**Kick-off: rover prototype for ground trials**

Research groups want to try navigation software and instruments on rough ground long before flight hardware exists. For them we will build a four-wheeled planetary rover prototype that works on Earth. It will run in indoor dust beds and dry quarries, and will also be shown to visitors. Plan for two a year.

What it has to do:

- Carry a 30 kg payload, bolted to M6 threads on a 50 mm grid.
- Weigh no more than 150 kg without payload.
- Drive at 0.3 m/s, and climb and stop on firm slopes of 25 degrees.
- Drive straight, turn on the spot and drive sideways.
- Raise and lower its body by at least 200 mm, and stand level with any one wheel on an 80 mm stone.
- Keep 200 mm of clearance under the body at normal ride height.
- Stay inside a 2.2 m square at every wheel position.
- Run for two hours on a charge, at an average of 400 W, from a 24 V class battery.
- Stop by a button on the rover and by radio. A stop must also hold it on the slope.
- When dead, still be steered and towed, with a 1/4 inch shackle to RR-C-271 (pin 8 mm, jaw 11.9 mm).
- Keep abrasive dust out of its drives and electronics.
- Give access to battery and payload without tools.
- Carry a forward stereo camera and two time-of-flight cameras that see the ground ahead.

We have a general prototype shop for machining, sheet metal, welding and printing. Outside suppliers cover castings, mouldings, composites, gears, springs, circuit boards and surface treatment.

# The design

**What two wheels and a 25 degree bank ask**

My first mass sum comes to about 170 kg, so I size for 200 kg with payload. Rocks will often leave the rover on two opposite wheels, each with 200 × 9.81 / 2 = 981 N. On the bank each wheel must push 200 × 9.81 × sin 25° / 4 = 207 N.

Skid steering cannot drive sideways, so every wheel gets its own steering. A passive rocker suspension cannot change the ride height, so every wheel also gets a powered lift. That makes twelve drives. Six wheels on such legs would climb better, but two more legs would add over 40 kg.

**Legs that keep the steering upright**

A plain swing arm would tip the steering axis through the arm's whole 75 degrees. A vertical slide needs a dust seal over 200 mm of travel. I take a parallelogram: a 187 mm arm above and a thin link below. The wheel rises 92 mm from normal and drops 135 mm.

The wheel stands 223 mm outboard of the outer pivot, so its load pulls on the link. With the leg fully down, arm and link are only 39 mm apart, and the pull is 981 × 223 / 39 = 5.6 kN. In the rod's 7.7 mm relief that is 120 MPa, which tempered stainless 420 carries; the M10 rod ends are rated 28 kN.

The link runs 67.5 mm beside the arm's middle plane. The nearer of the two 6205 pivot bearings, 90 mm apart, therefore takes 5.6 × 112 / 90 = 7.0 kN, or about 7.4 with its half of the wheel's load. Its static rating is about 7.8 kN, so this stance needs a test, and before release either larger bearings or a limit in the control that stops the arms 25 mm higher. That leaves 5.3 kN here and 202 mm of height change.

At peak torque a wheel pulls 147 / 0.21 = 700 N at the ground, 399 mm below the pivot. That twists the arm with 279 N m when level and 319 when fully up, and the ball-ended link gives no help. The arm is 7075 plate with an 8 mm web and crossed ribs against the twist; their stress is still to be worked out.

**A shoulder that gives**

On two wheels, less some 15 kg of leg beyond the arm, a shoulder needs (981 − 147) × 0.187 = 156 N m. A 1.6 N m motor through 160 to 1 at 65% gives 166 continuously and 364 at peak. The 6% to spare rests on guesses, but a full lift lasts only 15 seconds, which the peak covers.

A rigid shoulder would send every stone's blow through the reducer's teeth. So the gear housing floats on the shaft, and its lever rests on an 81 N/mm spring at 95 mm. The spring carries 50 N m at normal height and 175 on its bump stop, so it still works on two wheels.

The shaft runs in two 50 × 72 × 12 angular contact bearings with middles 42 mm apart. A wheel's 700 N pull, 388 mm below and 410 mm outboard, tilts them with 395 N m. Taken on 42 mm alone that is 9.4 kN each, and the arm's thrust and the wheel's load come on top. A rock that holds one wheel while three push makes it at least 10 kN. The back-to-back mounting widens the real base, but the maker's rating has to confirm it.

**Steering beside the tyre**

A fork over the 420 mm tyre would avoid offset. But its bearing would lie more than 420 mm above the ground, and 700 N would tilt it with at least 294 N m. The hollow size 25 unit that suits the leg may carry 258, a figure still to be confirmed.

Beside the tyre the bearing lies about 290 mm up. The pull gives 203 N m and the 127 mm offset 125, together √(203² + 125²) = 238 N m. The price is steering torque. With one wheel against a rock and three pushing at a grip of 0.7, it is 3 × 490 × 0.7 × 0.127 = 131 N m. The drive gives 67 continuously and 176 at peak.

The steering turns 52 degrees inward and 90 outward. A turn on the spot takes 46, driving sideways 90.

**Wheels**

The bank asks 207 × 0.21 = 43.5 N m. A 0.75 N m motor through 100 to 1 at 70% gives 52, which leaves 8.5 for rolling resistance. At 84 degrees per second the tyre runs at 0.31 m/s. Two adjacent angular contact bearings carry the shaft, their middle 33 mm from the tyre's. The tyres are bought scooter tyres, 3.00-10, on split rims.

**One head, twelve times**

All drives end in the same 104 mm drum: brake ring, board ring and lid, on twelve M3 tie screws. That makes 24 of each ring a year instead of three families of eight. Inside are a spring-applied 2 N m brake, encoder and servo board. An M6 screw in each brake ring opens a wheel's or steering's brake by hand. The shoulders' brakes are bought without the lever for it, which neither steering nor towing needs and which could drop the body. There the screw only closes its hole, and all rings stay alike.

**Frame and hood**

A welded frame would need machining at four shoulder faces after it had cooled. Bolted 40 × 40 profile needs only sawing, counterboring and tapping, and its slots take most later brackets. Four angles in a diamond close the top plane. I estimate 1.9 kN in each on two wheels; π²EI/L² over 0.54 m gives more than 7 kN before buckling.

Foil-covered walls, clear lid and cameras form one hood on eight thumb screws. The two time-of-flight cameras look down 22 degrees.

**Making two a year**

No part repays a casting pattern or mould. Round parts are turned with their bearing seats in one chucking, where possible. Arms, knuckles and carriers are milled from 7075, with pocket corners that suit ordinary cutters. Skins and brackets are laser-cut 5052, and small brackets sintered nylon. Rims are spun over one shared mandrel. Motors, reducers, brakes, bearings, seals and electric units are bought.

**Cables and the stop**

The wheel's power and CAN cables, 6.5 and 5 mm, pass side by side through a 13 mm tube in the steering axis. A sag before the shoulder and an arch over the drum give slack for the arm.

Button and radio each break both channels of a safety relay. It cuts the contactor, the precharge and the supply of brakes and gate drivers. A wheel brake then holds 2 × 100 = 200 N m against 43.5.

**Assembly and service**

The frame comes first, then the bench-built shoulders through its end windows, skins and electrics, legs, braces, sills and hood. A leg comes off with its six cap screws, the link's pin, four cable couplings and the insert of its cable gland. A drive's electronics come out from under its lid without solder. The lid's tie screws also hold the brake, so chock the rover first, and for a shoulder prop the body.

**Check against the brief**

- Payload 30 kg on the M6 grid: met, with twenty threads at 50 mm. At mid-span it bends the 4 mm deck to 28 MPa; 5052-H32 yields above 150.
- Mass 150 kg: missed, at an estimated 170 kg. The drives are sized for it. Shedding 20 kg would take lighter legs and drives throughout, so we ask the buyer: may it weigh 170?
- Speed 0.3 m/s: not yet shown. The unloaded tyre gives 0.31, but under load the rolling radius must stay above 205 mm. If it measures less, the motors must turn faster.
- 25 degree slope: met by calculation on firm ground for short climbs, 43.5 N m against a peak of 147. Long ones rely on the continuous 52, at a guessed efficiency; motor heat and grip to be tested.
- Straight, on the spot, sideways: met.
- Height change 200 mm: met, 227, or 202 with the arms' limit, if the rover rolls meanwhile. Standing still, it drags its tyres sideways. On two wheels that overloads the steering bearing. On four, near full height, the link pulls (490 × 223 + 343 × 399) / 39 = 6.3 kN, which puts 7.9 kN on a pivot bearing. Before any height change at standstill, up or down, the control therefore turns all wheels 90 degrees outward, so that they roll with the arms.
- Level on an 80 mm stone: met, 92, if it drives onto the stone sideways, with its wheels already turned out. Turning them there would move each footprint 127 × √2 = 180 mm, off the stone.
- Clearance 200 mm: met, 227 under the tow lug. The wheel drives hang lower, beside the wheels.
- 2.2 m square: met. No tyre reaches beyond 273 mm from its steering axis, so 1.98 m is enough.
- Two hours at 400 W: met, 25.6 × 40 / 400 = 2.6 h. Steady climbing, with about 820 W in the drives alone, gives 1.2 h at most.
- Stop and hold: met by calculation; stopping distance to be tested.
- Steered and towed when dead: to be tested. The brakes of wheels and steering open by hand and the lug takes the shackle, but the force that turns the reducers backwards is not yet known. Tow at 0.3 m/s at most, as the turning motors feed the dead supply. Chock it before opening brakes.
- Dust: to be tested. Wheels and shoulders have lip seals, the steering a 1 mm labyrinth. The hood's walls end 1 mm above the sills; that gap needs a foam strip, which isn't in the model yet.
- Access without tools: met for reaching both; lifting the battery out takes a hex key. That stays open until its strap gets thumb screws and its cables get plugs.
- Cameras: fitted; their view of the ground is to be tested.
- Weak spots: the pivot bearings with the legs fully down on two wheels, where the wheels may push only lightly until tested; the shoulder bearings, whose rating is still to be confirmed; and the steering bearing's 8% margin. If its rating proves lower, the control must cap the wheels' peak torque. There are no lifting eyes; slings go round the shoulders. Each must lie between shoulder plate and arm, where the arm keeps it from slipping off, and hang upright from a spreader, clear of the hood. Even if two slings take all, a shoulder bears no more than the 981 N of a wheel. The first lift, just off the ground, must show that the slings clear the cables.

design.py (build123d, millimetres) builds the pieces and their assembly, and ends with product, the parts list, where each made piece names the folder of its shop programs. Part 1 of 5:

FILE: design.py
"""Lunar rover breadboard: four legs, each with a sprung powered shoulder, a parallelogram, offset steering and a hub drive."""
import math
from collections import defaultdict, namedtuple
from contextlib import contextmanager

from build123d import *


# ---- Axes. The legs mirror about x = 0 and y = 0; the cameras look toward -y.
TYRE_R = 210
SHOULDER_X, SHOULDER_Z = 410, 388
LEG_Y = 714  # middle plane of arm, knuckle and wheel
ARM_L, PIVOT_Z = 187, 399
ARM_RISE = math.asin((PIVOT_Z - SHOULDER_Z) / ARM_L)
PIVOT_X = SHOULDER_X + ARM_L * math.cos(ARM_RISE)
KNUCKLE_REACH, WHEEL_OFFSET = 96, 127  # pivot to steering axis, steering axis to the tyre's middle
STEER_X = PIVOT_X + KNUCKLE_REACH
LINK_OUT, LINK_DOWN = 46, 93  # short side of the parallelogram
SHOULDER_RANGE, SPRING_RANGE, ARM_SWING = (-45, 30), (-3.3, 10), 45  # the arm's stops lie ARM_SWING above and below level
STEER_IN, STEER_OUT, OVERRUN = 52, 90, 2  # the wheel toward the body and away from it; the stops lie OVERRUN beyond

# ---- Shop standards
EDGE = 0.5  # lead-in chamfer
PILOT_PLAY, GLUE_GAP, METAL_PRESS, PLASTIC_PRESS = 0.04, 0.05, 0.03, 0.09
DOWEL_PRESS = 0.012  # ISO 8734, m6, in a reamed hole
RING_PROUD = 0.3  # a clamped bearing ring stands out of its bore by more than its width scatters
STOP_PIN, STOP_GROOVE, STOP_PIN_IN, STOP_GROOVE_DEPTH = 6, 7, 5, 5.5  # an end stop is a dowel; the arm's run in curved grooves
PITCH = {3: 0.5, 4: 0.7, 5: 0.8, 6: 1.0, 8: 1.25, 10: 1.5, 50: 1.5}
TAP_DRILL = {3: 2.5, 4: 3.3, 5: 4.2, 6: 5.0, 8: 6.8}
CLEAR = {3: 3.4, 4: 4.5, 5: 5.5, 6: 6.6, 8: 9.0}
COUNTERBORE = {3: 6.0, 4: 8.0, 5: 9.5, 6: 11.0, 8: 14.0}
CAP_HEAD = {3: 5.5, 4: 7, 5: 8.5, 6: 10, 8: 13}  # ISO 4762
BUTTON_HEAD = {3: 5.7, 4: 7.6, 5: 9.5, 6: 10.5, 8: 14}  # ISO 7380
SUNK_HEAD = 2.24  # ISO 10642, in diameters
SOCKET = {3: (2.5, 2), 4: (3, 2.5), 5: (4, 3), 6: (5, 4), 8: (6, 5)}  # key size of cap heads, and of the others

# ---- Chassis: 40 x 40 profiles with slot 8
FRAME_W, FRAME_L, FRAME_H = 1050, 1220, 230
PROFILE, PROFILE_R = 40, 3
SLOT_W, SLOT_LIP, SLOT_DEPTH = 8, 4.5, 12.2
SLOT_ROOM, SLOT_FLOOR, SLOT_SEAT, PROFILE_WALL, VOID, VOID_AT = 20.4, 12.6, 16, 2, 6, 15
BOLT_SINK, CORE_TAP, RAIL_TAP = 13, 22, 13
RAIL_X, RAIL_Y, RAIL_DZ = (FRAME_W - PROFILE) / 2, (FRAME_L - PROFILE) / 2, (FRAME_H - PROFILE) / 2
FRAME_LOW, FRAME_TOP = SHOULDER_Z - FRAME_H / 2, SHOULDER_Z + FRAME_H / 2
SPAN, POST_L = FRAME_W - 2 * PROFILE, FRAME_H - 2 * PROFILE
END_POST_X, SIDE_POST_Y = SHOULDER_X - RAIL_DZ, 470
CROSS_Y = 130
CORNER_LEG, CORNER_T, CORNER_H, CORNER_HOLE = 50, 6, 36, 32
# Four braces in a diamond close the top plane. On two wheels, at 200 kg, each takes 1.9 kN and would buckle at 7
BRACE_W, BRACE_T, BRACE_GAUGE, BRACE_ANGLE, BRACE_END, BRACE_HOLES = 25, 3, 14, 45, 45, (57, 87)  # end and holes from the rail's slot
BRACE_RUN = RAIL_Y - CROSS_Y
BRACE_SPAN = BRACE_RUN / math.cos(math.radians(BRACE_ANGLE))
BRACE_PLATE, BRACE_PLATE_T = [(-35, -15), (35, -15), (82, 61), (61, 82), (-35, 15)], 4
SKIN_T, SIDE_PITCH = 1.5, 250
FLOOR_T, FLOOR_SCREW_X, FLOOR_SCREW_Y = 1.2, (-380, -130, 130, 380), (-530, -300, 0, 300, 530)  # it only keeps the dust out
PAYLOAD_X, PAYLOAD_DECK, PAYLOAD_T, PAYLOAD_GRID, PAYLOAD_HOLES, PAYLOAD_PITCH = -300, (260, 300), 4, 50, (5, 4), 110
PANEL_HALF, PANEL_SCREW_X = 257, 236
GLAND_X, GLAND_Z, GLAND_THREAD, GLAND_FLATS, GLAND_BORE = 276, 445, 25, 27, 17  # with its slit insert out, the leg's plugs pass through it
GUSSET_T, GUSSET_PITCH, GUSSET_DROP = 3, 40, 45
GUSSET = [(-40, 17), (-40, -14), (-15, -60), (15, -60), (40, -14), (40, 17)]
LUG_TOP, LUG_TIP, LUG_H, LUG_T, LUG_EYE = 124, 40, 45, 30, 8.5
LUG_FOOT, LUG_WEB, LUG_PITCH, LUG_GRIP = 18, 10, 100, 8

# ---- Actuator head, the same on all twelve drives. z = 0 is the motor housing's end, +z points to the lid.
DRUM_D, TIE_PCD, TIES = 104, 96, 12
BRAKE_RING_TOP, BOARD_RING_TOP, LID_TOP = 24, 43, 48
RING_BORE, SPIGOT, REGISTER = 86, 2, 4
RING_PILOT = RING_BORE - PILOT_PLAY
LID_T, LID_HOLE, ENTRY_HOLE, ENTRY_R, ENTRY_ANGLE, VENT_D, VENT_Z = 3, 20, 12.3, 31, 30, 2.5, 21.5
ENTRY_THREAD, ENTRY_IN, ENTRY_H, ENTRY_FLATS, ENTRY_NUT = 12, 6, 19, 14, (15, 2.8)  # cable gland M12 x 1.5, the smallest that takes the power cable
Bearing = namedtuple("Bearing", "bore outside width")
ROTOR_BEARING = Bearing(20, 32, 7)  # 6804-2RS
ROTOR_BEARING_Z, ROTOR_LIP, ROTOR_SHOULDER, ROTOR_FLOAT = -6, 29, 21.6, 0.2
BRAKE_Z, BRAKE_D, BRAKE_L, BRAKE_PCD, BRAKE_FLAT = 4, 60, 19, 53, 9
RELEASE_ANGLE, RELEASE_Z, RELEASE_SCREW_L, RELEASE_GAP, RELEASE_W, RELEASE_T = 45, 15, 10, 0.5, 8, 2  # the brake's hand release
BOARD_Z, BOARD_D, BOARD_BORE, BOARD_T, BOARD_PCD, BOARD_TURN = 30, 85, 17, 1.6, 77, 30
LEDGE_BORE, LOBE_BORE, LOBE_W = 80, 69, 10
TRIO_ANGLE, LEAD_R, LEAD_SLOT, MOTOR_LEAD_ANGLE, BRAKE_LEAD_ANGLE = 60, 35, (15, 8), 240, -90
Plug = namedtuple("Plug", "x y turn size")  # on the servo board; the size is that of header and plug, mated
POWER_PLUG, MOTOR_PLUG, BRAKE_PLUG = Plug(-5.5, -26.8, 0, (25, 10.2, 5.2)), Plug(0, 35.5, 0, (11.9, 5.2, 17)), Plug(30.5, -17.6, 60, (5.9, 4.5, 8))  # XT30PW, MR30PB, PH
SIGNAL_PLUG = Plug(ENTRY_R, 0, 90, (8, 5, 8))  # DF11
PHASE_PITCH, PLUG_PIN_HOLE, XT30_PITCH, XT30_TAIL, XT30_HOLE = 3.5, 1.9, 5, 1, 1.8
CODE_BORE, CODE_D, CODE_T, CODE_HUB, CODE_GAP, READER_R, READER_H = 18, 32, 3, 5, 0.5, 13.5, 0.9  # the reader is a QFN-32
CODE_Z = BOARD_Z - READER_H - CODE_GAP - CODE_HUB
STEER_CODE_Z = BOARD_Z + BOARD_T + READER_H + CODE_GAP
STATOR_D, STATOR_BORE, MAGNET_BORE, STACK_TOP, END_TURNS, OVERHANG = 70, 51, 40, -12, 5, 2
SHORT_STACK, LONG_STACK, WINDING_ROOM, MAGNET_STOP, COILS, POLES, AIR_GAP = 10, 25, 68, 43, 18, 20, 0.6
Cup = namedtuple("Cup", "d width pcd screw length pitch_d boss bore boss_pcd proud hub shaft key key_rise")
WHEEL_CUP = Cup(85, 10, 75, 4, 37, 63.5, 40, 20, 30, 5.2, 25.1, 11, 4, 1.8)  # strain wave set 25
SHOULDER_CUP = Cup(110, 14, 100, 5, 44, 81.28, 52, 26, 40, 6.2, 31.4, 14, 5, 2.3)  # strain wave set 32
SPLINE_SCREWS, BOSS_SCREWS, WASHER_T, ROTOR_WASHER_D, SHIM_T = 12, 8, 2, 18, 0.2
KEYS = {4: (4, 10, 2.5), 5: (5, 16, 3)}  # DIN 6885 A by width: height, length, depth in the shaft
FRONT_BEARING_DROP, LIP_T = 13.5, 2.5  # from the stator's seat to the front bearing's

# ---- Steering, in the head's coordinates
DRUM_Z = 357.5
UNIT_Z, UNIT_FLANGE, UNIT_FLANGE_T, UNIT_PCD, UNIT_BODY, UNIT_DEPTH = -59.5, 115, 9, 102, 90, 27.5  # hollow strain wave unit 25
OUTPUT_Z, OUTPUT_D, OUTPUT_PCD, OUTPUT_SEAT = 21, 76, 57, 40
INPUT_Z, INPUT_D, INPUT_PCD, INPUT_SCREWS, UNIT_SHAFT, UNIT_BORE = -33.5, 42, 35.5, 6, 35, 29
INPUT_COLLAR, INPUT_PILOT, INPUT_HOLE, DRUM_SCREW_TURN, DRUM_SINK, DRUM_TAP = 47, 3, 3.2, 8, 27, 8
LINER_D, LINER_END, LINER_BORE, LINER_TOP, LINER_ROOM, LINER_PLAY, BUSH_MOUTH = 15, 14.5, 13, 46, 16, 0.15, 13
BELL_D, BELL_SEAT, BELL_PRESS, BELL_BORE, BELL_H, BELL_LIP, BELL_SOCKET = UNIT_BORE - 2, 25, 0.05, 21, 30, 3, 8  # the liner's foot, in which the cables bend
STEER_STOP_R, STEER_STOP_ANGLE, STEER_PIN_L = 62.5, 120, 20  # a dowel under the knuckle, which the carrier's chin and finger meet
CHIN_W, FINGER_W = (round(2 * STEER_STOP_R * math.sin(math.radians(angle - OVERRUN)) - STOP_PIN, 1) for angle in (STEER_STOP_ANGLE - STEER_OUT, 180 - STEER_STOP_ANGLE - STEER_IN))
CHIN_L, FINGER_L, TAIL_L, TAIL_W, TAIL_R = 61, 66, 56, 30, 4.2

# ---- Wheel drive, in the head's coordinates: z = 0 on the steering axis, -z toward the wheel
DRIVE_D, DRIVE_SPLIT, DRIVE_STEP, DRIVE_END, DRIVE_NOSE = 105, -49, -105, -115, 72
WHEEL_SPLINE_Z, WHEEL_CUP_ROOM = -54, 66
WHEEL_CUP_END = WHEEL_SPLINE_Z + WHEEL_CUP.width + WHEEL_CUP.proud - WHEEL_CUP.length
WHEEL_BEARING, WHEEL_SEAL = Bearing(25, 47, 12), Bearing(40, 52, 7)
WHEEL_BEARING_Z, WHEEL_LIP, KEEPER_T, KEEPER_PCD, KEEPER_SCREWS = -82, 42, 3, 56, 4
HUB_NECK_Z = WHEEL_BEARING_Z - 2 * WHEEL_BEARING.width
RIM_T, RIM_HOLE, STUD_PCD, STUDS, M8_WASHER = 3, 40, 114, 5, 1.6
RIM_STUD_L, RIM_NUT_ROOM = 15, 13
HUB_FACE, HUB_END = RIM_T - WHEEL_OFFSET, -RIM_T - WHEEL_OFFSET
HUB_D, HUB_T, HUB_WASHER_T = 136, 8, 6
# The hub is pressed on a square: its flanks bear 32 MPa at the wheel's rated 52 N m, and 90 at its peak of 147
SQUARE, SQUARE_R, SQUARE_PILOT, SQUARE_LEAD, SQUARE_ROOT, HUB_ABUTMENT = 20, 4.2, 20.5, 0.8, HUB_NECK_Z + 0.5, 33
BEAD_R, BEAD_HALF, FLANGE_R = 253.2 / 2, 31, 137.5  # 10 inch rim to ETRTO, 2.50 wide
BEAD_TAPER, TOE_HALF = 5, 18  # the standard's bead seats taper toward the middle
TOE_R = BEAD_R - (BEAD_HALF - TOE_HALF) * math.tan(math.radians(BEAD_TAPER))
RIM = [(RIM_HOLE / 2 + 0.2, 0), (78, 0), (87, 6), (107, 6), (114, 16), (TOE_R, TOE_HALF), (BEAD_R, BEAD_HALF), (FLANGE_R - 1, BEAD_HALF + 1), (FLANGE_R + 1, 40)]
RIM_BEND, VALVE_R, VALVE_D, VALVE_HOLE, VALVE_TIP = 2, 97, 8, 8.5, 52
TYRE_HALF, TREAD, TREAD_PITCHES, BLOCK_ANGLE = 47.5, 6, 20, 6.8
BLOCK_ROWS = ([(-49, -42), (-37, -18), (-11, 11), (18, 37), (42, 49)], [(-49, -31), (-25, -3), (3, 25), (31, 49)])
CARRIER_D, CARRIER_LOW, CARRIER_TOP = 97, 36, 73  # heights above the axle
TONGUE_W, TONGUE_TOP = 60, 66
CARRIER_SCREWS = [(x, y) for x in (72, 96) for y in (-20, 20)]
CARRIER_DOWEL, DOWEL_IN, SPOT_FACE, SPOT_D, CARRIER_GRIP, GUTTER_W, GUTTER_TOP = 84, 8, 45, 8, 5, 14, 61
LABYRINTH_D, SHAFT_ROOM, CARRIER_PILOT = UNIT_BODY + 2, UNIT_SHAFT + 1.5, 0.8
CARRIER_FACE = DRUM_Z + UNIT_Z - OUTPUT_Z - TYRE_R
LINER_SEAT = CARRIER_FACE - 1.5
BELL_Z = TYRE_R + GUTTER_TOP - DRUM_Z

# ---- Shoulder. z = 0 on the frame's end face, +z toward the arm, x up.
PLATE_T, BOSS_D, BOSS_TOP, BOSS_EDGE = 10, 146, 14, 3
PLATE_PITCH = 2 * RAIL_DZ / 3
NOTCH_W, NOTCH_H, NOTCH_R, POCKET_FLOOR, POCKET_SQUARE, PLATE_RIB = 40, 26, 6, 6, 166, 6
NOSE_PILOT, NOSE_DOWEL, NOSE_DOWEL_L, NOSE_ABUTMENT, NOSE_KEEPER_PCD = 90, 4, 12, 66, 81
NOSE_FLANGE, NOSE_FLANGE_TOP, NOSE_PCD, NOSE_SCREWS = 124, 20, 110, 8
NOSE_ROOT, NOSE_D, NOSE_WAIST, NOSE_TIP = 98, 82, 54, 76
NOSE_BEARING, NOSE_SEAL, FLOAT_BEARING = Bearing(50, 72, 12), Bearing(55, 68, 8), Bearing(50, 80, 13)
NOSE_BEARING_Z, NOSE_SEAT, NOSE_WALL_Z, SLEEVE_D, SLEEVE_COLLAR, FLOAT_Z, SHAFT_FILLET = 6, 60, 69, 57, 60, -16, 1
SPACER_Z = (NOSE_BEARING_Z + NOSE_BEARING.width, NOSE_SEAT - NOSE_BEARING.width)
FLOAT_SEAT = FLOAT_Z - FLOAT_BEARING.width
SHAFT_BORE, SHAFT_HOLLOW, SHAFT_HOLLOW_Z = 22, 42, -20
SHAFT_NUT_D, SHAFT_NUT_FACE, SHAFT_NUT_H, THREAD_RELIEF, SHAFT_RELIEF_D = 70, 61, 11, 3, 47.7  # lock nut KM10
SHOULDER_CUP_END = FLOAT_SEAT - SHAFT_NUT_H - 1
SHAFT_END, SHAFT_THREAD_END = SHOULDER_CUP_END + SHIM_T, FLOAT_SEAT + 1 - THREAD_RELIEF
SHOULDER_SPLINE_Z = SHOULDER_CUP_END + SHOULDER_CUP.width + SHOULDER_CUP.proud - SHOULDER_CUP.length
GEAR_END, GEAR_FLANGE_Z, GEAR_FLANGE_T, GEAR_FLANGE, GEAR_COLLAR = -82, -67, 10, 146, 118
GEAR_NECK, GEAR_NECK_Z, SHOULDER_CUP_ROOM, FLOAT_LIP, FLOAT_CAP_T, FLOAT_PCD, FLOAT_SCREWS = 102, -47, 84, 72, 4, 91, 8
SHOULDER_MOTOR_D, SHOULDER_MOTOR_L, SPLINE_GRIP = 114, 60, 11
SHOULDER_ROTOR_TIP = -SHOULDER_MOTOR_L - SHOULDER_CUP.width
SHOULDER_HEAD_Z = SHOULDER_SPLINE_Z + SHOULDER_ROTOR_TIP
ANGLE_RING_D, ANGLE_HEAD_T, ANGLE_HEAD_SCREWS = 80, 6, [(50, -10), (50, 10)]
LEVER_T, LEVER_H, LEVER_BEVEL, LEVER_TIP, LEVER_PCD, LEVER_ARC, LEVER_ANGLES = 12, 20, 116, 145, 132, 38, (-30, -10, 10, 30)
# 81 N/mm on a lever of 95: 50 N m as drawn, which is the empty rover's weight; 8 N m on the rebound stop and 175 on the bump stop
SPRING_D, SPRING_WIRE, SPRING_COILS, SPRING_L, SPRING_FREE = 42, 6.5, 5, 84, 90.5
SEAT_T, SEAT_PIN, SEAT_PIN_TIP, SEAT_PIN_H, BUFFER_D, BUFFER_T, BUMP_OFF = 4, 28, 24, 6, 22, 6, 36
SPRING_OFF = LEVER_T / 2 - GEAR_FLANGE_Z - PROFILE  # from the frame's inner face
SHELF_Z = RAIL_DZ - LEVER_H / 2 - 2 * SEAT_T - SPRING_L  # from the lower rail's middle
LEDGE_W, LEDGE_H, LEDGE_PITCHES, SHELF_W, SHELF_L, FOOT_T = 182, 34, (120, 166), 94, 53, 10
STOP_W, STOP_H, STOP_L, STOP_PITCH = 25, 45, 46, 23
DROOP, BUMP = (math.radians(abs(angle)) for angle in SPRING_RANGE)
REBOUND_Z = (RAIL_DZ + BUFFER_D / 2) * math.tan(DROOP) + LEVER_H / 2 / math.cos(DROOP)  # the upper buffer's face above the axis
BUMP_POST_H = RAIL_DZ - SHELF_Z - BUFFER_T - round(LEVER_BEVEL * math.sin(BUMP) + LEVER_H / 2 * math.cos(BUMP), 1)

# ---- Arm, knuckle and link
ARM_HALF, ARM_ROOT_R, ARM_TIP_R, ARM_EYE_R, ARM_EYE_HALF = 17, 42, 26, 35, 29
ARM_FLARE, ARM_BLEND = (ARM_L - 68, ARM_L - 28), 16
ARM_BAYS, ARM_FLANGE, ARM_RIB, ARM_WEB, POCKET_R = (40, 102, 152), 6, 4, 8, 3.2
ARM_PILOT, ARM_DOWEL_L, EYE_HOLE, EYE_HOLES, EYE_HOLE_PCD = 48, 28, 12, 6, 47
ARM_Z = LEG_Y - FRAME_L / 2
ARM_DOWEL_IN, DOWEL_FLOOR_D = NOSE_TIP - STOP_PIN_IN + ARM_DOWEL_L - (ARM_Z - ARM_HALF), STOP_PIN - 0.2
CAP_D, CAP_T, CAP_PCD, CAP_SCREWS = 80, 3, 66, 6
SADDLE_X, SADDLE_REACH, SADDLE_H, SADDLE_W, SADDLE_T, TIE_PITCH, BUNDLE_D, TIED_D = ARM_L - 44, 20, 22, 14.5, 4, 7, 15.5, 14.6
ARM_TAPER = math.asin((ARM_ROOT_R - ARM_TIP_R) / ARM_L)
SADDLE_PLANE = Plane((SADDLE_X, (ARM_ROOT_R - SADDLE_X * math.sin(ARM_TAPER)) / math.cos(ARM_TAPER), 0),
                     (math.cos(ARM_TAPER), -math.sin(ARM_TAPER), 0), (math.sin(ARM_TAPER), math.cos(ARM_TAPER), 0))
CHEEK_R, FORK_HALF, CHEEK_HALF, FORK_FLOOR, CHEEK_SWEEP, CHEEK_TOE, HEEL_X = 43, 30, 52, -57, 70, 80, 32
BASE_LOW, BASE_TOP, BASE_R, PAD_HALF, PAD_X, PAD_R = -114, -82, 59, 59.5, (32, 116), 8
DRUM_ROOM, UNIT_RECESS, PAD_BLEND = DRUM_D + 1, UNIT_FLANGE + 0.5, 4.5
STEER_PIN_Z = TYRE_R + CARRIER_TOP - STOP_PIN_IN - PIVOT_Z  # its tip, from the pivot
LOCK_HOLE, LOCK_D, LOCK_DEPTH, LOCK_SCREWS = (84, -95), 10, 6, [(68, -96), (100, -96)]  # a blanked seat and two screws, which carry nothing
PIVOT_BEARING = Bearing(25, 52, 15)  # 6205-2RS
RETAINER_D, RETAINER_BORE, RETAINER_T, RETAINER_PCD, RETAINER_SCREWS = 85, 46, 4, 72, 4
PIVOT_FACE = CHEEK_HALF + RING_PROUD
PIVOT_SEAT = PIVOT_FACE - PIVOT_BEARING.width
END_WASHER_D, END_WASHER_T = 32, 3
BALL_W, BALL_D, EYE_W, EYE_D, ROD_END_L, ROD_END_TAP, ROD_END_NECK, ROD_END_FLATS = 14, 19.05, 10.5, 26, 43, 20, 15, 17  # rod end M10, ISO 12240-4 series K
LINK_PIN, LINK_PIN_L, LINK_PIN_THREAD, LINK_SHIM = 10, 30, 13, 1  # shoulder screw ISO 7379, M8
LINK_PIN_IN = LINK_PIN_L - BALL_W - LINK_SHIM - 0.1  # its shoulder sits in a bored seat, so the thread takes no bending
LINK_Y = LEG_Y - PAD_HALF - LINK_SHIM - BALL_W / 2
ROD_D, ROD_IN, ROD_THREAD, ROD_RELIEF_D = 10, 15, 23, 7.7
ROD_L = ARM_L - 2 * (ROD_END_L - ROD_IN)
ANCHOR_H = LINK_Y - BALL_W / 2 - LINK_SHIM - FRAME_L / 2 - PLATE_T
ANCHOR_BASE, ANCHOR_T, ANCHOR_SEAT, ANCHOR_SEAT_D, ANCHOR_GRID = (30, 68), 8, 3, 22, (18, 54)
ANCHOR_PILOT, ANCHOR_PILOT_H = 16, 9

# ---- Cover and sensors
SILL_W, SILL_T, SILL_Y, SILL_SCREWS = 40, 8, 618, (-430, 0, 430)
SILL_TOP = FRAME_TOP + SILL_T
TOP_X, TOP_Y, TOP_Z = 379, 483, 920
BAR_H, SIDE_BAR_W, END_BAR_W, LID_BAR_H, LID_BAR_Y = 15, 20, 40, 10, 140
BAR_GROOVE_W, BAR_GROOVE_DEPTH = 6, 3
END_BAR_TAP = 7  # the stays' threads end well under the groove
EAVE_Z = TOP_Z - BAR_H
Wall = namedtuple("Wall", "foot head stay")  # from the middle to its lower and upper edge, and to its stays
SIDE_WALL, END_WALL = Wall(FRAME_W / 2 - 4, TOP_X + 2, 345), Wall(SILL_Y - 4, TOP_Y + 2, 160)
BACKING_T, FOIL_T, TAPE_T, TAPE_LEG, PANEL_GAP = 1.5, 0.25, 0.2, 9, 1
TAB_LEG, TAB_W = 36, 32  # the tape laid across the head of each corner
STAY_W, STAY_T, STAY_BEND, STAY_LIFT, STAY_HEAD, STAY_EDGE = 25, 5, 7.5, 3, 16, 12
CLEAT_T, CLEAT_H, CLEAT_SCREW, CLEAT_L = 3, 28, 26, 36
SILL_POCKET, END_BAR_POCKET, SIDE_BAR_POCKET, POCKET_LAND, POCKET_END = (24, 5.5), (32, 10), (14, 11), 12, 22  # width and depth, from below
CATCH_W, CATCH_H, CATCH_T, CATCH_WAIST, CATCH_UP, EAVE_SCREW = 108, 30, 6, 18, 18, 16
WINDOW_T, WINDOW_INSET, WINDOW_FRONT, WINDOW_HOLE, WINDOW_HOLE_Y = 2, 3, -453, 12, -392
Mount = namedtuple("Mount", "width back rise tilt")  # a sensor's seat, from its bracket's foot
HEAD_MOUNT, CAMERA_MOUNT = Mount(56, 18, 41, 22), Mount(48, 2, 29, 15)
SENSOR_Y, HEAD_X, BRACKET_L, BRACKET_T, BRACKET_LEG, BRACKET_EAR, SENSOR_PITCH = -468, 315, 28, 4, 6.5, 16, 24
HEAD_SIDE, HEAD_L, HEAD_REAR, HEAD_FIN_PITCH, HEAD_GROOVES, HEAD_LENS = 62, 68, 20, 8, 3, 26  # grooves to each side of a face's broad middle rib
CAMERA_W, CAMERA_H, CAMERA_L, CAMERA_R, CAMERA_BEZEL, CAMERA_BASE = 160, 30, 38, 12, 3, 120

# ---- Electrics
BATTERY, CRADLE_T, CRADLE_LIP, STRAP_W, STRAP_PITCH, STRAP_HOLE, TERMINAL_X = (260, 210, 165), 2, 40, 80, 50, 7, 100
STRAP_PAD_Y, STRAP_SQUEEZE = 85, 0.7
DECK_Z = FRAME_LOW + PROFILE
TRAY_X, TRAY, TRAY_T, MOUNT_PITCH, MOUNT_D, MOUNT_H = 310, (300, 440), 3, 260, 20, 15
TRAY_TOP = DECK_Z + MOUNT_H + TRAY_T
Case = namedtuple("Case", "x y length width height")  # on the tray
CASES = {"Computer": Case(50, -160, 110, 100, 55), "Radio": Case(-75, -180, 80, 55, 25), "Converter": Case(60, 175, 100, 60, 30),
         "Contactor": Case(-70, 125, 50, 50, 55), "Main fuse": Case(-70, 190, 60, 25, 25), "Logic fuse": Case(10, 115, 40, 20, 25), "Charge fuse": Case(82, 115, 40, 20, 25)}
CASE_EAR, CASE_EAR_T, IMU_PITCH = 12, 3, 56
Clinch = namedtuple("Clinch", "hole body height")
CLINCH = {4: Clinch(5.4, 7.9, 2), 6: Clinch(8.7, 11, 4)}  # self-clinching nuts by thread
POWER_BOARD, POWER_BOARD_GRIDS, POWER_BOARD_Y, STANDOFF_H = (240, 160), ((228, 148), (228, 64), (100, 100)), -10, 12
OUTLET_X = {"wheel": 64, "steering": 82, "shoulder": 100}  # each leg's plugs are in its corner of the power board
OUTLET_Y, SIGNAL_Y, ENCODER_OUTLET = 44, 58, (91, 71)
REAR_FITTINGS = {"Stop button": (0, 22), "Reset button": (55, 22), "Isolator": (110, 22), "Charge socket": (-110, 20)}  # x and thread
STUD_PIN_PITCH, SMALL_STUD_PITCH, STUD_PIN_HOLE, STUD_H = 4.435, 5.87, 1.85, 10  # REDCUBE M5 and M4 terminals
POWER_TERMINALS = {"drive plus": (-110, 9), "minus": (-110, -9), "logic": (0, 36), "coil": (-40, 72), "stop": (-27, 72), "safe": (-9, 71), "payload": (14, 71), "converter": (34, 71),
                   "radio": (-30, -72), "CAN": (30, -72), "resistor": (0, -71)}
LEG_PLUG_SIZE, FITTING_DEPTH, HARNESS_Y, RESISTOR_Y = (10.2, 5.2, 20), 47, 200, -300  # an upright XT30 with its plug in
POWER_CABLE, CAN_CABLE, DATA_CABLE, FEED, LEAD, POWER_CORE, MOTOR_RIBBON, BRAKE_RIBBON = 6.5, 5, 4, 5, 3, 2.4, 1.8, 1.2
CABLE_BEND = 20
COUPLINGS = {"Power coupling": (10.2, 5.2, 24), "CAN coupling": (8, 5, 18)}  # XT30 and DF11 in line, mated
HOLDER_W, HOLDER_T, HOLDER_REACH, HOLDER_DROP, HOLDER_PLATE, COUPLING_PITCH = 18, 4, 54, SHOULDER_Z + RAIL_DZ - GLAND_Z, (36, 32, 6), 16

UP, DOWN = (0, 0, 1), (0, 0, -1)
STANDING, HANGING = (Align.CENTER, Align.CENTER, Align.MIN), (Align.CENTER, Align.CENTER, Align.MAX)
FLIP = Rot(180, 0, 0)


# ---- Features that many pieces share
def polar(r, angle):
    return r * math.cos(math.radians(angle)), r * math.sin(math.radians(angle))


def circle(pcd, count, start=0):
    return [polar(pcd / 2, start + 360 * k / count) for k in range(count)]


def grid(dx, dy):
    return [(i * dx / 2, j * dy / 2) for i in (-1, 1) for j in (-1, 1)]


def above(z, points=((0, 0),)):
    """Places on a face that looks toward +z."""
    return [Pos(x, y, z) for x, y in points]


def below(z, points=((0, 0),)):
    """Places on a face that looks toward -z."""
    return [Pos(x, y, z) * FLIP for x, y in points]


def frame(origin, x_dir, z_dir):
    return Plane(origin, x_dir, z_dir).location


def drill(places, d, depth):
    with Locations(*places):
        Cylinder(d / 2, depth, align=HANGING, mode=Mode.SUBTRACT)


def tap(places, size, depth):
    """Blind threads, drilled three pitches deeper."""
    drill(places, size, depth)
    drill(places, TAP_DRILL[size], depth + 3 * PITCH[size])


def counterbore(places, size, sink, depth):
    drill(places, COUNTERBORE[size], sink)
    drill(places, CLEAR[size], depth)


def countersink(places, size, depth):
    drill(places, CLEAR[size], depth)
    r = SUNK_HEAD * size / 2
    with Locations(*places):
        Cone(size / 2, r, r - size / 2, align=HANGING, mode=Mode.SUBTRACT)


def lead_in(places, d):
    with Locations(*places):
        Cone(d / 2, d / 2 + EDGE, EDGE, align=HANGING, mode=Mode.SUBTRACT)


def stop_groove(r, middle, swing):
    """A groove about the origin in which a stop pin goes swing degrees each way from the direction middle."""
    half = swing - math.degrees((STOP_GROOVE - STOP_PIN) / 2 / r)
    with BuildSketch(mode=Mode.PRIVATE) as groove:
        with BuildLine(mode=Mode.PRIVATE) as path:
            CenterArc((0, 0), r, middle - half, 2 * half)
        SlotArc(path.edge(), STOP_GROOVE)
    return groove.sketch


def keyseat(shaft, width, z):
    """DIN 6885 A, on the shaft's +y side."""
    _, length, depth = KEYS[width]
    with BuildSketch(Plane((0, shaft / 2 - depth, z), UP, (0, 1, 0)), mode=Mode.PRIVATE) as seat:
        SlotOverall(length, width)
    return seat.sketch


def stepped(outside, inside=None, edge=EDGE):
    """Half section of a turned piece, with its edges broken. outside and inside run: z, diameter, z, diameter, ..., z."""
    def stairs(row):
        return [(row[k] / 2, row[k + side]) for k in range(1, len(row), 2) for side in (-1, 1)]

    corners = [Vector(r, z) for r, z in stairs(outside) + stairs(inside or (outside[0], 0, outside[-1]))[::-1]]
    points = []
    for before, corner, after in zip(corners[-1:] + corners, corners, corners[1:] + corners[:1]):
        come, go = corner - before, after - corner
        outward = come.cross(go).Z > 0 and corner.X > 0
        if outward and min(come.length, go.length) < 0.1:  # a step of hundredths is a ramp
            points.append(corner + go.normalized() if come.length < go.length else corner - come.normalized())
        elif outward:
            size = edge if min(come.length, go.length) > 2.5 * edge else 0.2
            points += [corner - come.normalized() * size, corner + go.normalized() * size]
        else:
            points.append(corner)
    return Face(Wire.make_polygon([(p.X, 0, p.Y) for p in points]))


def make_sleeve(outside, bore, low, high, edge=EDGE):
    with BuildPart() as sleeve:
        revolve(stepped((low, outside, high), (low, bore, high), edge), Axis.Z)
    return sleeve.part


def make_flat_ring(outside, bore, thickness, holes=(), size=None):
    with BuildPart() as ring:
        Cylinder(outside / 2, thickness, align=STANDING)
        drill(above(thickness), bore, thickness)
        if holes:
            drill(above(thickness, holes), CLEAR[size], thickness)
    return ring.part


# ---- Chassis
SIDE_SCREWS = [(y, z) for y in (-RAIL_Y, -SIDE_PITCH, 0, SIDE_PITCH, RAIL_Y) for z in (-RAIL_DZ, RAIL_DZ)] + [(y, 0) for y in (-RAIL_Y, -SIDE_POST_Y, SIDE_POST_Y, RAIL_Y)]
GUSSET_SCREWS = [(-GUSSET_PITCH / 2, 0), (GUSSET_PITCH / 2, 0), (0, -GUSSET_DROP)]
GUSSET_PLACES = [Pos(y, z, SKIN_T) * Rot(0, 0, 0 if z > 0 else 180) for y, z in grid(2 * SIDE_POST_Y, 2 * RAIL_DZ)]
PANEL_SCREWS = [(x, z) for x in (-PANEL_SCREW_X, 0, PANEL_SCREW_X) for z in (-RAIL_DZ, RAIL_DZ)]
FLOOR_SCREWS = [(x, y) for x in FLOOR_SCREW_X for y in (-RAIL_Y, -CROSS_Y, CROSS_Y, RAIL_Y)] + [(x, y) for x in (-RAIL_X, RAIL_X) for y in FLOOR_SCREW_Y]
LUG_SCREWS = [(-LUG_PITCH / 2, 0), (LUG_PITCH / 2, 0)]


def profile_section():
    half = PROFILE / 2
    lip, floor = half - SLOT_LIP, half - SLOT_DEPTH
    side = [(half, SLOT_W / 2), (lip, SLOT_W / 2), (lip, SLOT_SEAT / 2), (half - PROFILE_WALL, SLOT_SEAT / 2), (half - PROFILE_WALL, SLOT_ROOM / 2),
            (floor + (SLOT_ROOM - SLOT_FLOOR) / 2, SLOT_ROOM / 2), (floor, SLOT_FLOOR / 2)]
    with BuildSketch(mode=Mode.PRIVATE) as section:
        RectangleRounded(PROFILE, PROFILE, PROFILE_R)
        with PolarLocations(0, 4):
            Polygon(*side, *[(x, -y) for x, y in side[::-1]], align=None, mode=Mode.SUBTRACT)
        with GridLocations(2 * VOID_AT, 2 * VOID_AT, 2, 2):
            Rectangle(VOID, VOID, mode=Mode.SUBTRACT)
        Circle(TAP_DRILL[8] / 2, mode=Mode.SUBTRACT)
    return section.sketch


def make_profile(length, core_tap=0, bolts_x=(), bolts_y=()):
    """Along z. Bolts for the posts enter from +x, those for the cross members from +y."""
    with BuildPart() as rail:
        extrude(profile_section(), length / 2, both=True)
        if core_tap:
            drill(above(length / 2) + below(-length / 2), 8, core_tap)
        bolts = [frame((PROFILE / 2, 0, z), UP, (1, 0, 0)) for z in bolts_x] + [frame((0, PROFILE / 2, z), UP, (0, 1, 0)) for z in bolts_y]
        if bolts:
            counterbore(bolts, 8, BOLT_SINK, PROFILE)
    return rail.part


def make_upper_rail():
    return make_profile(FRAME_L, RAIL_TAP, (-RAIL_Y, -SIDE_POST_Y, SIDE_POST_Y, RAIL_Y))


def make_lower_rail():
    return make_profile(FRAME_L, RAIL_TAP, (-RAIL_Y, -SIDE_POST_Y, SIDE_POST_Y, RAIL_Y), (-CROSS_Y, CROSS_Y))


def make_end_rail():
    return make_profile(SPAN, 0, (-END_POST_X, END_POST_X))


def make_cross_member():
    return make_profile(SPAN, CORE_TAP)


def make_post():
    return make_profile(POST_L, CORE_TAP)


CORNER_SCREWS = [frame((CORNER_HOLE, CORNER_T, 0), UP, (0, 1, 0)), frame((CORNER_T, CORNER_HOLE, 0), UP, (1, 0, 0))]


def make_corner_block():
    with BuildPart() as block:
        with BuildSketch():
            Rectangle(CORNER_LEG, CORNER_T, align=Align.MIN)
            Rectangle(CORNER_T, CORNER_LEG, align=Align.MIN)
        extrude(amount=CORNER_H / 2, both=True)
        drill(CORNER_SCREWS, CLEAR[8], CORNER_T)
    return block.part


BRACE_PLATE_SCREWS, BRACE_NUTS = [(-GUSSET_PITCH / 2, 0), (GUSSET_PITCH / 2, 0)], [polar(reach, BRACE_ANGLE) for reach in BRACE_HOLES]
BRACE_SCREWS = [frame((BRACE_GAUGE, BRACE_T, side * (BRACE_SPAN / 2 - reach)), UP, (0, 1, 0)) for side in (1, -1) for reach in BRACE_HOLES]


def make_brace():
    with BuildPart() as brace:
        with BuildSketch():
            Rectangle(BRACE_W, BRACE_T, align=Align.MIN)
            Rectangle(BRACE_T, BRACE_W, align=Align.MIN)
        extrude(amount=round(BRACE_SPAN / 2 - BRACE_END), both=True)
        drill(BRACE_SCREWS, CLEAR[6], BRACE_T)
    return brace.part


def make_brace_plate():
    """Under an upper rail: x along its slot, y into the frame."""
    with BuildPart() as plate:
        with BuildSketch() as blank:
            Polygon(*BRACE_PLATE, align=None)
            fillet(blank.vertices(), 6)
        extrude(amount=BRACE_PLATE_T)
        drill(above(BRACE_PLATE_T, BRACE_PLATE_SCREWS), CLEAR[8], BRACE_PLATE_T)
        drill(above(BRACE_PLATE_T, BRACE_NUTS), CLINCH[6].hole, BRACE_PLATE_T)
    return plate.part


def make_floor():
    with BuildPart() as floor:
        with BuildSketch():
            RectangleRounded(FRAME_W, FRAME_L, PROFILE_R)
            with Locations(*FLOOR_SCREWS, *[(x, -RAIL_Y) for x, _ in LUG_SCREWS]):
                Circle(CLEAR[6] / 2, mode=Mode.SUBTRACT)
        extrude(amount=FLOOR_T)
    return floor.part


def make_side_panel():
    with BuildPart() as panel:
        with BuildSketch():
            with Locations((0, -FLOOR_T / 2)):  # it covers the floor's edge
                RectangleRounded(FRAME_L, FRAME_H + FLOOR_T, 2)
        extrude(amount=SKIN_T)
        drill(above(SKIN_T, SIDE_SCREWS), CLEAR[6], SKIN_T)
        drill([place * hole for place in GUSSET_PLACES for hole in above(0, GUSSET_SCREWS)], CLEAR[8], SKIN_T)
    return panel.part


def make_front_panel(fittings=()):
    with BuildPart() as panel:
        with BuildSketch() as blank:
            Rectangle(2 * PANEL_HALF, FRAME_H)
            Rectangle(2 * END_POST_X - PROFILE - 1, POST_L + 4)  # ears for the cable glands
            fillet(blank.vertices(), 2)
        extrude(amount=SKIN_T)
        drill(above(SKIN_T, PANEL_SCREWS), CLEAR[6], SKIN_T)
        drill(above(SKIN_T, [(x, GLAND_Z - SHOULDER_Z) for x in (-GLAND_X, GLAND_X)]), GLAND_THREAD + 0.3, SKIN_T)
        for x, thread in fittings:
            drill(above(SKIN_T, [(x, 0)]), thread + 0.3, SKIN_T)
    return panel.part


def make_rear_panel():
    return make_front_panel(REAR_FITTINGS.values())


def make_gusset():
    with BuildPart() as gusset:
        with BuildSketch() as blank:
            Polygon(*GUSSET, align=None)
            fillet(blank.vertices(), 4)
        extrude(amount=GUSSET_T)
        drill(above(GUSSET_T, GUSSET_SCREWS), CLEAR[8], GUSSET_T)
    return gusset.part


def lug_side():
    with BuildSketch(Plane.XZ, mode=Mode.PRIVATE) as side:
        Polygon((-LUG_TOP / 2, 0), (LUG_TOP / 2, 0), (LUG_TOP / 2, 3), (LUG_TIP / 2, LUG_H), (-LUG_TIP / 2, LUG_H), (-LUG_TOP / 2, 3), align=None)
        with Locations((0, LUG_H - 16)):
            Circle(LUG_EYE / 2, mode=Mode.SUBTRACT)  # for a shackle's pin of 8
    return side.sketch


def make_tow_lug():
    with BuildPart() as lug:
        extrude(lug_side(), LUG_T / 2, both=True)
        with Locations((0, 0, LUG_FOOT)), GridLocations(0, LUG_WEB + LUG_T, 1, 2):
            Box(LUG_TOP, LUG_T, LUG_H, align=STANDING, mode=Mode.SUBTRACT)  # the web takes a 1/4 inch shackle to RR-C-271, jaw 11.9
        counterbore(above(LUG_H, LUG_SCREWS), 6, LUG_H - LUG_GRIP, LUG_H)
    return lug.part


# ---- Actuator head
TIE_HOLES = circle(TIE_PCD, TIES)
BRAKE_HOLES, BOARD_HOLES = circle(BRAKE_PCD, 3, TRIO_ANGLE), circle(BOARD_PCD, 3, TRIO_ANGLE - BOARD_TURN)
ENTRIES = [polar(ENTRY_R, -ENTRY_ANGLE), polar(ENTRY_R, ENTRY_ANGLE)]  # power, CAN
PHASE_PINS = [(MOTOR_PLUG.x + k * PHASE_PITCH, MOTOR_PLUG.y) for k in (-1, 0, 1)]
POWER_PINS = [(POWER_PLUG.x - POWER_PLUG.size[0] / 2 + XT30_TAIL, POWER_PLUG.y + side * XT30_PITCH / 2) for side in (1, -1)]
VENTS = [frame((x, y, VENT_Z), UP, (x, y, 0)) for x, y in circle(DRUM_D, TIES)]
RELEASE = Rot(0, 0, RELEASE_ANGLE) * frame((DRUM_D / 2, 0, RELEASE_Z), UP, (1, 0, 0))
MOTOR_HOLES = circle(TIE_PCD, TIES // 2, 180 / TIES)
MOTOR_SINK = 25


def make_brake_ring():
    with BuildPart() as ring:
        revolve(stepped((ROTOR_BEARING_Z, MAGNET_BORE, -SPIGOT, RING_PILOT, 0, DRUM_D, BRAKE_RING_TOP),
                        (ROTOR_BEARING_Z, ROTOR_BEARING.outside, ROTOR_BEARING_Z + ROTOR_BEARING.width + ROTOR_FLOAT, ROTOR_LIP, BRAKE_Z, RING_BORE, BRAKE_RING_TOP)), Axis.Z)
        drill(above(BRAKE_RING_TOP, TIE_HOLES), CLEAR[3], BRAKE_RING_TOP)
        drill(above(BRAKE_Z, BRAKE_HOLES), 3, BRAKE_Z + SPIGOT)  # M3
        drill(VENTS, VENT_D, (DRUM_D - TIE_PCD) / 2)  # each tie screw's bore is vented
        drill([RELEASE], 6, RELEASE_SCREW_L)  # M6, for the screw that opens the brake by hand
        with BuildSketch(Plane.XY.offset(BRAKE_Z)):
            with PolarLocations(LEAD_R, 1, MOTOR_LEAD_ANGLE):
                SlotOverall(*LEAD_SLOT, rotation=90)  # way of the motor's lead and its plug
        extrude(amount=-BRAKE_Z - SPIGOT, mode=Mode.SUBTRACT)
    return ring.part


def ledge_bays():
    """Room for the plugs under the board, between the three lobes that take its screws."""
    with BuildSketch(mode=Mode.PRIVATE) as bays:
        Circle(LEDGE_BORE / 2)
        with PolarLocations(LOBE_BORE / 2 - 1, 3, TRIO_ANGLE - BOARD_TURN):
            Rectangle(LOBE_W, LOBE_W, align=(Align.MIN, Align.CENTER), mode=Mode.SUBTRACT)
        fillet(bays.vertices().sort_by_distance((0, 0, 0))[6:], 4.2)
    return bays.sketch


def make_board_ring():
    low = BRAKE_RING_TOP - SPIGOT
    with BuildPart() as ring:
        revolve(stepped((low, RING_PILOT, BRAKE_RING_TOP, DRUM_D, BOARD_RING_TOP), (low, LOBE_BORE, BOARD_Z, RING_BORE, BOARD_RING_TOP)), Axis.Z)
        extrude(ledge_bays(), BOARD_Z, mode=Mode.SUBTRACT)
        drill(above(BOARD_RING_TOP, TIE_HOLES), CLEAR[3], BOARD_RING_TOP - BRAKE_RING_TOP)
        drill(above(BOARD_Z, BOARD_HOLES), 3, BOARD_Z - low)  # M3
    return ring.part


def make_drum_lid():
    low = BOARD_RING_TOP - SPIGOT
    with BuildPart() as lid:
        revolve(stepped((low, RING_PILOT, BOARD_RING_TOP, DRUM_D, LID_TOP), (low, RING_BORE - 2 * LID_T, LID_TOP - LID_T, LID_HOLE, LID_TOP)), Axis.Z)
        counterbore(above(LID_TOP, TIE_HOLES), 3, LID_T, LID_TOP - BOARD_RING_TOP)
        drill(above(LID_TOP, ENTRIES), ENTRY_HOLE, LID_T)
    return lid.part


def make_servo_board():
    with BuildPart() as board:
        Cylinder(BOARD_D / 2, BOARD_T, align=STANDING)
        drill(above(BOARD_T), BOARD_BORE, BOARD_T)
        drill(above(BOARD_T, BOARD_HOLES), 3.2, BOARD_T)
        drill(above(BOARD_T, PHASE_PINS + POWER_PINS), PLUG_PIN_HOLE, BOARD_T)
    return board.part


def stator_seat(stack):
    """The inside of each motor housing, from the room of the windings to its end."""
    return WINDING_ROOM, STACK_TOP - stack, STATOR_D + GLUE_GAP, -REGISTER, RING_BORE, 0


def front_bearing_z(stack):
    return STACK_TOP - stack - FRONT_BEARING_DROP


def front_bearing_seat(stack):
    z = front_bearing_z(stack)
    return z - LIP_T, ROTOR_LIP, z, ROTOR_BEARING.outside, z + ROTOR_BEARING.width


def rotor_top(stack):
    """The outside of each rotor shaft: magnets' stop and seat, rear bearing and brake, encoder ring."""
    stop = STACK_TOP - stack - OVERHANG
    return (stop - 2, MAGNET_STOP, stop, MAGNET_BORE - GLUE_GAP, STACK_TOP + OVERHANG, ROTOR_SHOULDER, ROTOR_BEARING_Z, ROTOR_BEARING.bore,
            BRAKE_Z - 2, ROTOR_BEARING.bore - PILOT_PLAY, CODE_Z, CODE_BORE - 0.02, CODE_Z + CODE_HUB)


def brake_flat():
    with Locations((BRAKE_FLAT, 0, BRAKE_Z)):
        Box(ROTOR_BEARING.bore, ROTOR_BEARING.bore, CODE_Z - BRAKE_Z, align=(Align.MIN, Align.CENTER, Align.MIN), mode=Mode.SUBTRACT)


def make_rotor_shaft(stack, cup, tip):
    hub, bearing = cup.width + cup.proud, front_bearing_z(stack)
    with BuildPart() as shaft:
        revolve(stepped((tip + 0.2, cup.shaft - 0.02, tip + hub, ROTOR_BEARING.bore, bearing + ROTOR_BEARING.width, ROTOR_SHOULDER, *rotor_top(stack))), Axis.Z)
        brake_flat()
        extrude(keyseat(cup.shaft, cup.key, tip + hub / 2), cup.key, mode=Mode.SUBTRACT)
        tap(below(tip + 0.2), 4, 8)
    return shaft.part


def make_boss_washer(cup):
    return make_flat_ring(cup.boss, cup.bore + 0.5, WASHER_T, circle(cup.boss_pcd, BOSS_SCREWS), cup.screw)


def make_rotor_washer():
    return make_flat_ring(ROTOR_WASHER_D, CLEAR[4], WASHER_T)


# ---- Steering
UNIT_HOLES, OUTPUT_HOLES, INPUT_HOLES = circle(UNIT_PCD, SPLINE_SCREWS, 180 / SPLINE_SCREWS), circle(OUTPUT_PCD, SPLINE_SCREWS, 180), circle(INPUT_PCD, INPUT_SCREWS)
OUTPUT_SCREWS = OUTPUT_HOLES[1:]  # the first lies over the gutter; eleven hold 210 N m
DRUM_SCREWS = circle(TIE_PCD, TIES // 2, DRUM_SCREW_TURN)
STEER_PINS = {hand: Pos(KNUCKLE_REACH, 0) * Pos(polar(STEER_STOP_R, hand * STEER_STOP_ANGLE)) for hand in (1, -1)}  # the knuckle has a hole for each hand


def make_steering_housing():
    low = PIVOT_Z + BASE_TOP - DRUM_Z
    with BuildPart() as housing:
        revolve(stepped((low, DRUM_D, 0), (low, UNIT_BODY, UNIT_Z + UNIT_DEPTH + 0.5, *stator_seat(SHORT_STACK))), Axis.Z)
        tap(above(0, TIE_HOLES), 3, 7)
        counterbore(above(0, DRUM_SCREWS), 3, DRUM_SINK, -low)
    return housing.part

def make_steering_rotor_shaft():
    face = UNIT_Z - INPUT_Z
    outside = (face - INPUT_PILOT, INPUT_COLLAR, *rotor_top(SHORT_STACK)[2:])  # the magnets' stop is a collar over the reducer's input
    with BuildPart() as shaft:
        revolve(stepped(outside, (outside[0], INPUT_D, face, LINER_ROOM, outside[-1])), Axis.Z)
        brake_flat()
        drill(below(face, INPUT_HOLES), INPUT_HOLE, STACK_TOP + OVERHANG - face)
    return shaft.part


def make_liner_foot():
    """A bell that is pressed into the carrier and stands in the reducer's bore. Its lip covers the liner's end; lip and mouth are eased for the cables."""
    lip, top = BELL_Z + BELL_H - BELL_LIP, BELL_Z + BELL_H + BELL_SOCKET
    with BuildPart() as foot:
        revolve(stepped((BELL_Z, BELL_SEAT + BELL_PRESS, BELL_Z + LINER_SEAT - GUTTER_TOP, BELL_D, top), (BELL_Z, LINER_BORE, BELL_Z + BELL_H - 0.2, LINER_END, top), edge=0.3), Axis.Z)
        drill(below(BELL_Z), BELL_BORE, lip - BELL_Z)
        for z, ease, size in ((BELL_Z, chamfer, 1), (lip, fillet, 1.5)):
            ease(foot.edges().filter_by(GeomType.CIRCLE).filter_by_position(Axis.Z, z - 0.01, z + 0.01).sort_by(SortBy.RADIUS)[0], size)
    return foot.part


def make_cable_liner():
    """It is pressed into its foot up to one shoulder; the steering's code ring is pushed on down to the other."""
    foot, seat = BELL_Z + BELL_H, BELL_Z + BELL_H + BELL_SOCKET
    with BuildPart() as liner:
        for d, low, high in ((LINER_END + METAL_PRESS, foot, seat), (LINER_D, seat, STEER_CODE_Z), (LINER_END, STEER_CODE_Z, LINER_TOP)):
            with Locations((0, 0, low)):
                Cylinder(d / 2, high - low, align=STANDING)
        ends = liner.edges().filter_by(GeomType.CIRCLE).sort_by(Axis.Z)
        chamfer([ends[0], ends[-1]], 0.3)
        drill(above(LINER_TOP), LINER_BORE, LINER_TOP - foot)
    return liner.part


def make_liner_bush():
    """It steadies the liner's top, and keeps the cables off its edge. The lid above its flange and the liner's end shut it in."""
    low, top = BOARD_RING_TOP - SPIGOT, LID_TOP + 2
    with BuildPart() as bush:
        revolve(stepped((low, LID_HOLE + 5, LID_TOP - LID_T, LID_HOLE + PLASTIC_PRESS, top), (low, LINER_END + LINER_PLAY, LINER_TOP + 0.6, BUSH_MOUTH, top), edge=0.8), Axis.Z)
    return bush.part


def turntable():
    """The carrier's top. Its chin meets the stop pin with the wheel turned away from the body, the finger on its tail with the wheel turned in."""
    with BuildSketch(mode=Mode.PRIVATE) as plan:
        Circle(CARRIER_D / 2)
        Rectangle(CHIN_L, CHIN_W, align=(Align.MIN, Align.CENTER))
        Rectangle(TAIL_L, TAIL_W, align=(Align.MAX, Align.CENTER))
        Rectangle(FINGER_L, FINGER_W, align=(Align.MAX, Align.CENTER))
        fillet(plan.vertices().filter_by_position(Axis.X, -TAIL_L - 1, CHIN_L + 1), TAIL_R)
        fillet(plan.vertices().group_by(Axis.X)[0], 2)
    return plan.sketch


def make_carrier():
    """Origin where the steering axis meets the axle, x toward the wheel."""
    with BuildPart() as carrier:
        with BuildSketch(Plane.XY.offset(CARRIER_LOW)) as plan:
            Circle(CARRIER_D / 2)
            Rectangle(-DRIVE_STEP, TONGUE_W, align=(Align.MIN, Align.CENTER))
            fillet(plan.vertices().filter_by_position(Axis.X, 0, CARRIER_D / 2), 20)
            fillet(plan.vertices().group_by(Axis.X)[-1], 3)
        extrude(amount=TONGUE_TOP - CARRIER_LOW)
        extrude(Pos(0, 0, CARRIER_LOW) * turntable(), CARRIER_TOP - CARRIER_LOW)
        Cylinder(DRIVE_D / 2, -4 * DRIVE_STEP, rotation=(0, 90, 0), mode=Mode.SUBTRACT)  # saddle on the drive housing
        with BuildSketch(Plane.XY.offset(GUTTER_TOP)):
            SlotCenterPoint((-FINGER_L / 2, 0), (0, 0), GUTTER_W)  # gutter for the drive's cables
        extrude(amount=-GUTTER_TOP, mode=Mode.SUBTRACT)
        drill(above(CARRIER_TOP), LABYRINTH_D, CARRIER_TOP - CARRIER_FACE)  # labyrinth round the reducer
        with Locations((0, 0, CARRIER_FACE)):
            Cylinder((OUTPUT_SEAT - PILOT_PLAY) / 2, CARRIER_PILOT, align=STANDING)  # pilot
        drill(above(CARRIER_TOP), SHAFT_ROOM, CARRIER_TOP - LINER_SEAT)
        drill(above(CARRIER_TOP), BELL_SEAT, CARRIER_TOP - CARRIER_LOW)  # H7
        counterbore(below(CARRIER_LOW, OUTPUT_SCREWS), 4, CARRIER_FACE - CARRIER_GRIP - CARRIER_LOW, CARRIER_TOP)
        drill(above(TONGUE_TOP, CARRIER_SCREWS), CLEAR[6], TONGUE_TOP)
        drill(below(0, [(CARRIER_DOWEL, 0)]), 5, DRIVE_D / 2 + DOWEL_IN + 0.5)  # H7
    return carrier.part


# ---- Wheel drive and wheel
DRIVE_TOP = frame((0, 0, 0), DOWN, (-1, 0, 0))  # the carrier's coordinates in the drive's
WHEEL_STUDS, RIM_STUDS = circle(STUD_PCD, STUDS, 180), circle(STUD_PCD, STUDS)


def make_wheel_motor_housing():
    with BuildPart() as housing:
        revolve(stepped((DRIVE_SPLIT, DRUM_D, 0), (DRIVE_SPLIT, WHEEL_CUP.d, *front_bearing_seat(SHORT_STACK), *stator_seat(SHORT_STACK))), Axis.Z)
        tap(above(0, TIE_HOLES), 3, 7)
        counterbore(above(0, MOTOR_HOLES), 3, MOTOR_SINK, -DRIVE_SPLIT)
    return housing.part


def make_wheel_rotor_shaft():
    return make_rotor_shaft(SHORT_STACK, WHEEL_CUP, WHEEL_SPLINE_Z)


def make_drive_housing():
    floor = WHEEL_BEARING_Z - RING_PROUD
    with BuildPart() as housing:
        revolve(stepped((DRIVE_END, DRIVE_NOSE, DRIVE_STEP, DRIVE_D, DRIVE_SPLIT),
                        (DRIVE_END, WHEEL_SEAL.outside, DRIVE_END + WHEEL_SEAL.width, WHEEL_LIP, HUB_NECK_Z, WHEEL_BEARING.outside, floor,
                         WHEEL_CUP_ROOM, WHEEL_SPLINE_Z, WHEEL_CUP.d, DRIVE_SPLIT)), Axis.Z)
        tap(above(DRIVE_SPLIT, MOTOR_HOLES), 3, 8)
        tap(above(WHEEL_SPLINE_Z, circle(WHEEL_CUP.pcd, SPLINE_SCREWS)), 4, 8)
        tap(above(floor, circle(KEEPER_PCD, KEEPER_SCREWS)), 4, 8)
        seats = [DRIVE_TOP * place for place in above(SPOT_FACE, CARRIER_SCREWS)]
        drill([place * FLIP for place in seats], SPOT_D, DRIVE_D / 2 - SPOT_FACE)  # spot faces
        tap(seats, 6, 11)
        drill([DRIVE_TOP * Pos(CARRIER_DOWEL, 0, DRIVE_D / 2)], 5, DOWEL_IN)  # H7
    return housing.part


def make_bearing_keeper():
    return make_flat_ring(WHEEL_CUP_ROOM - 1, WHEEL_LIP, KEEPER_T, circle(KEEPER_PCD, KEEPER_SCREWS), 4)
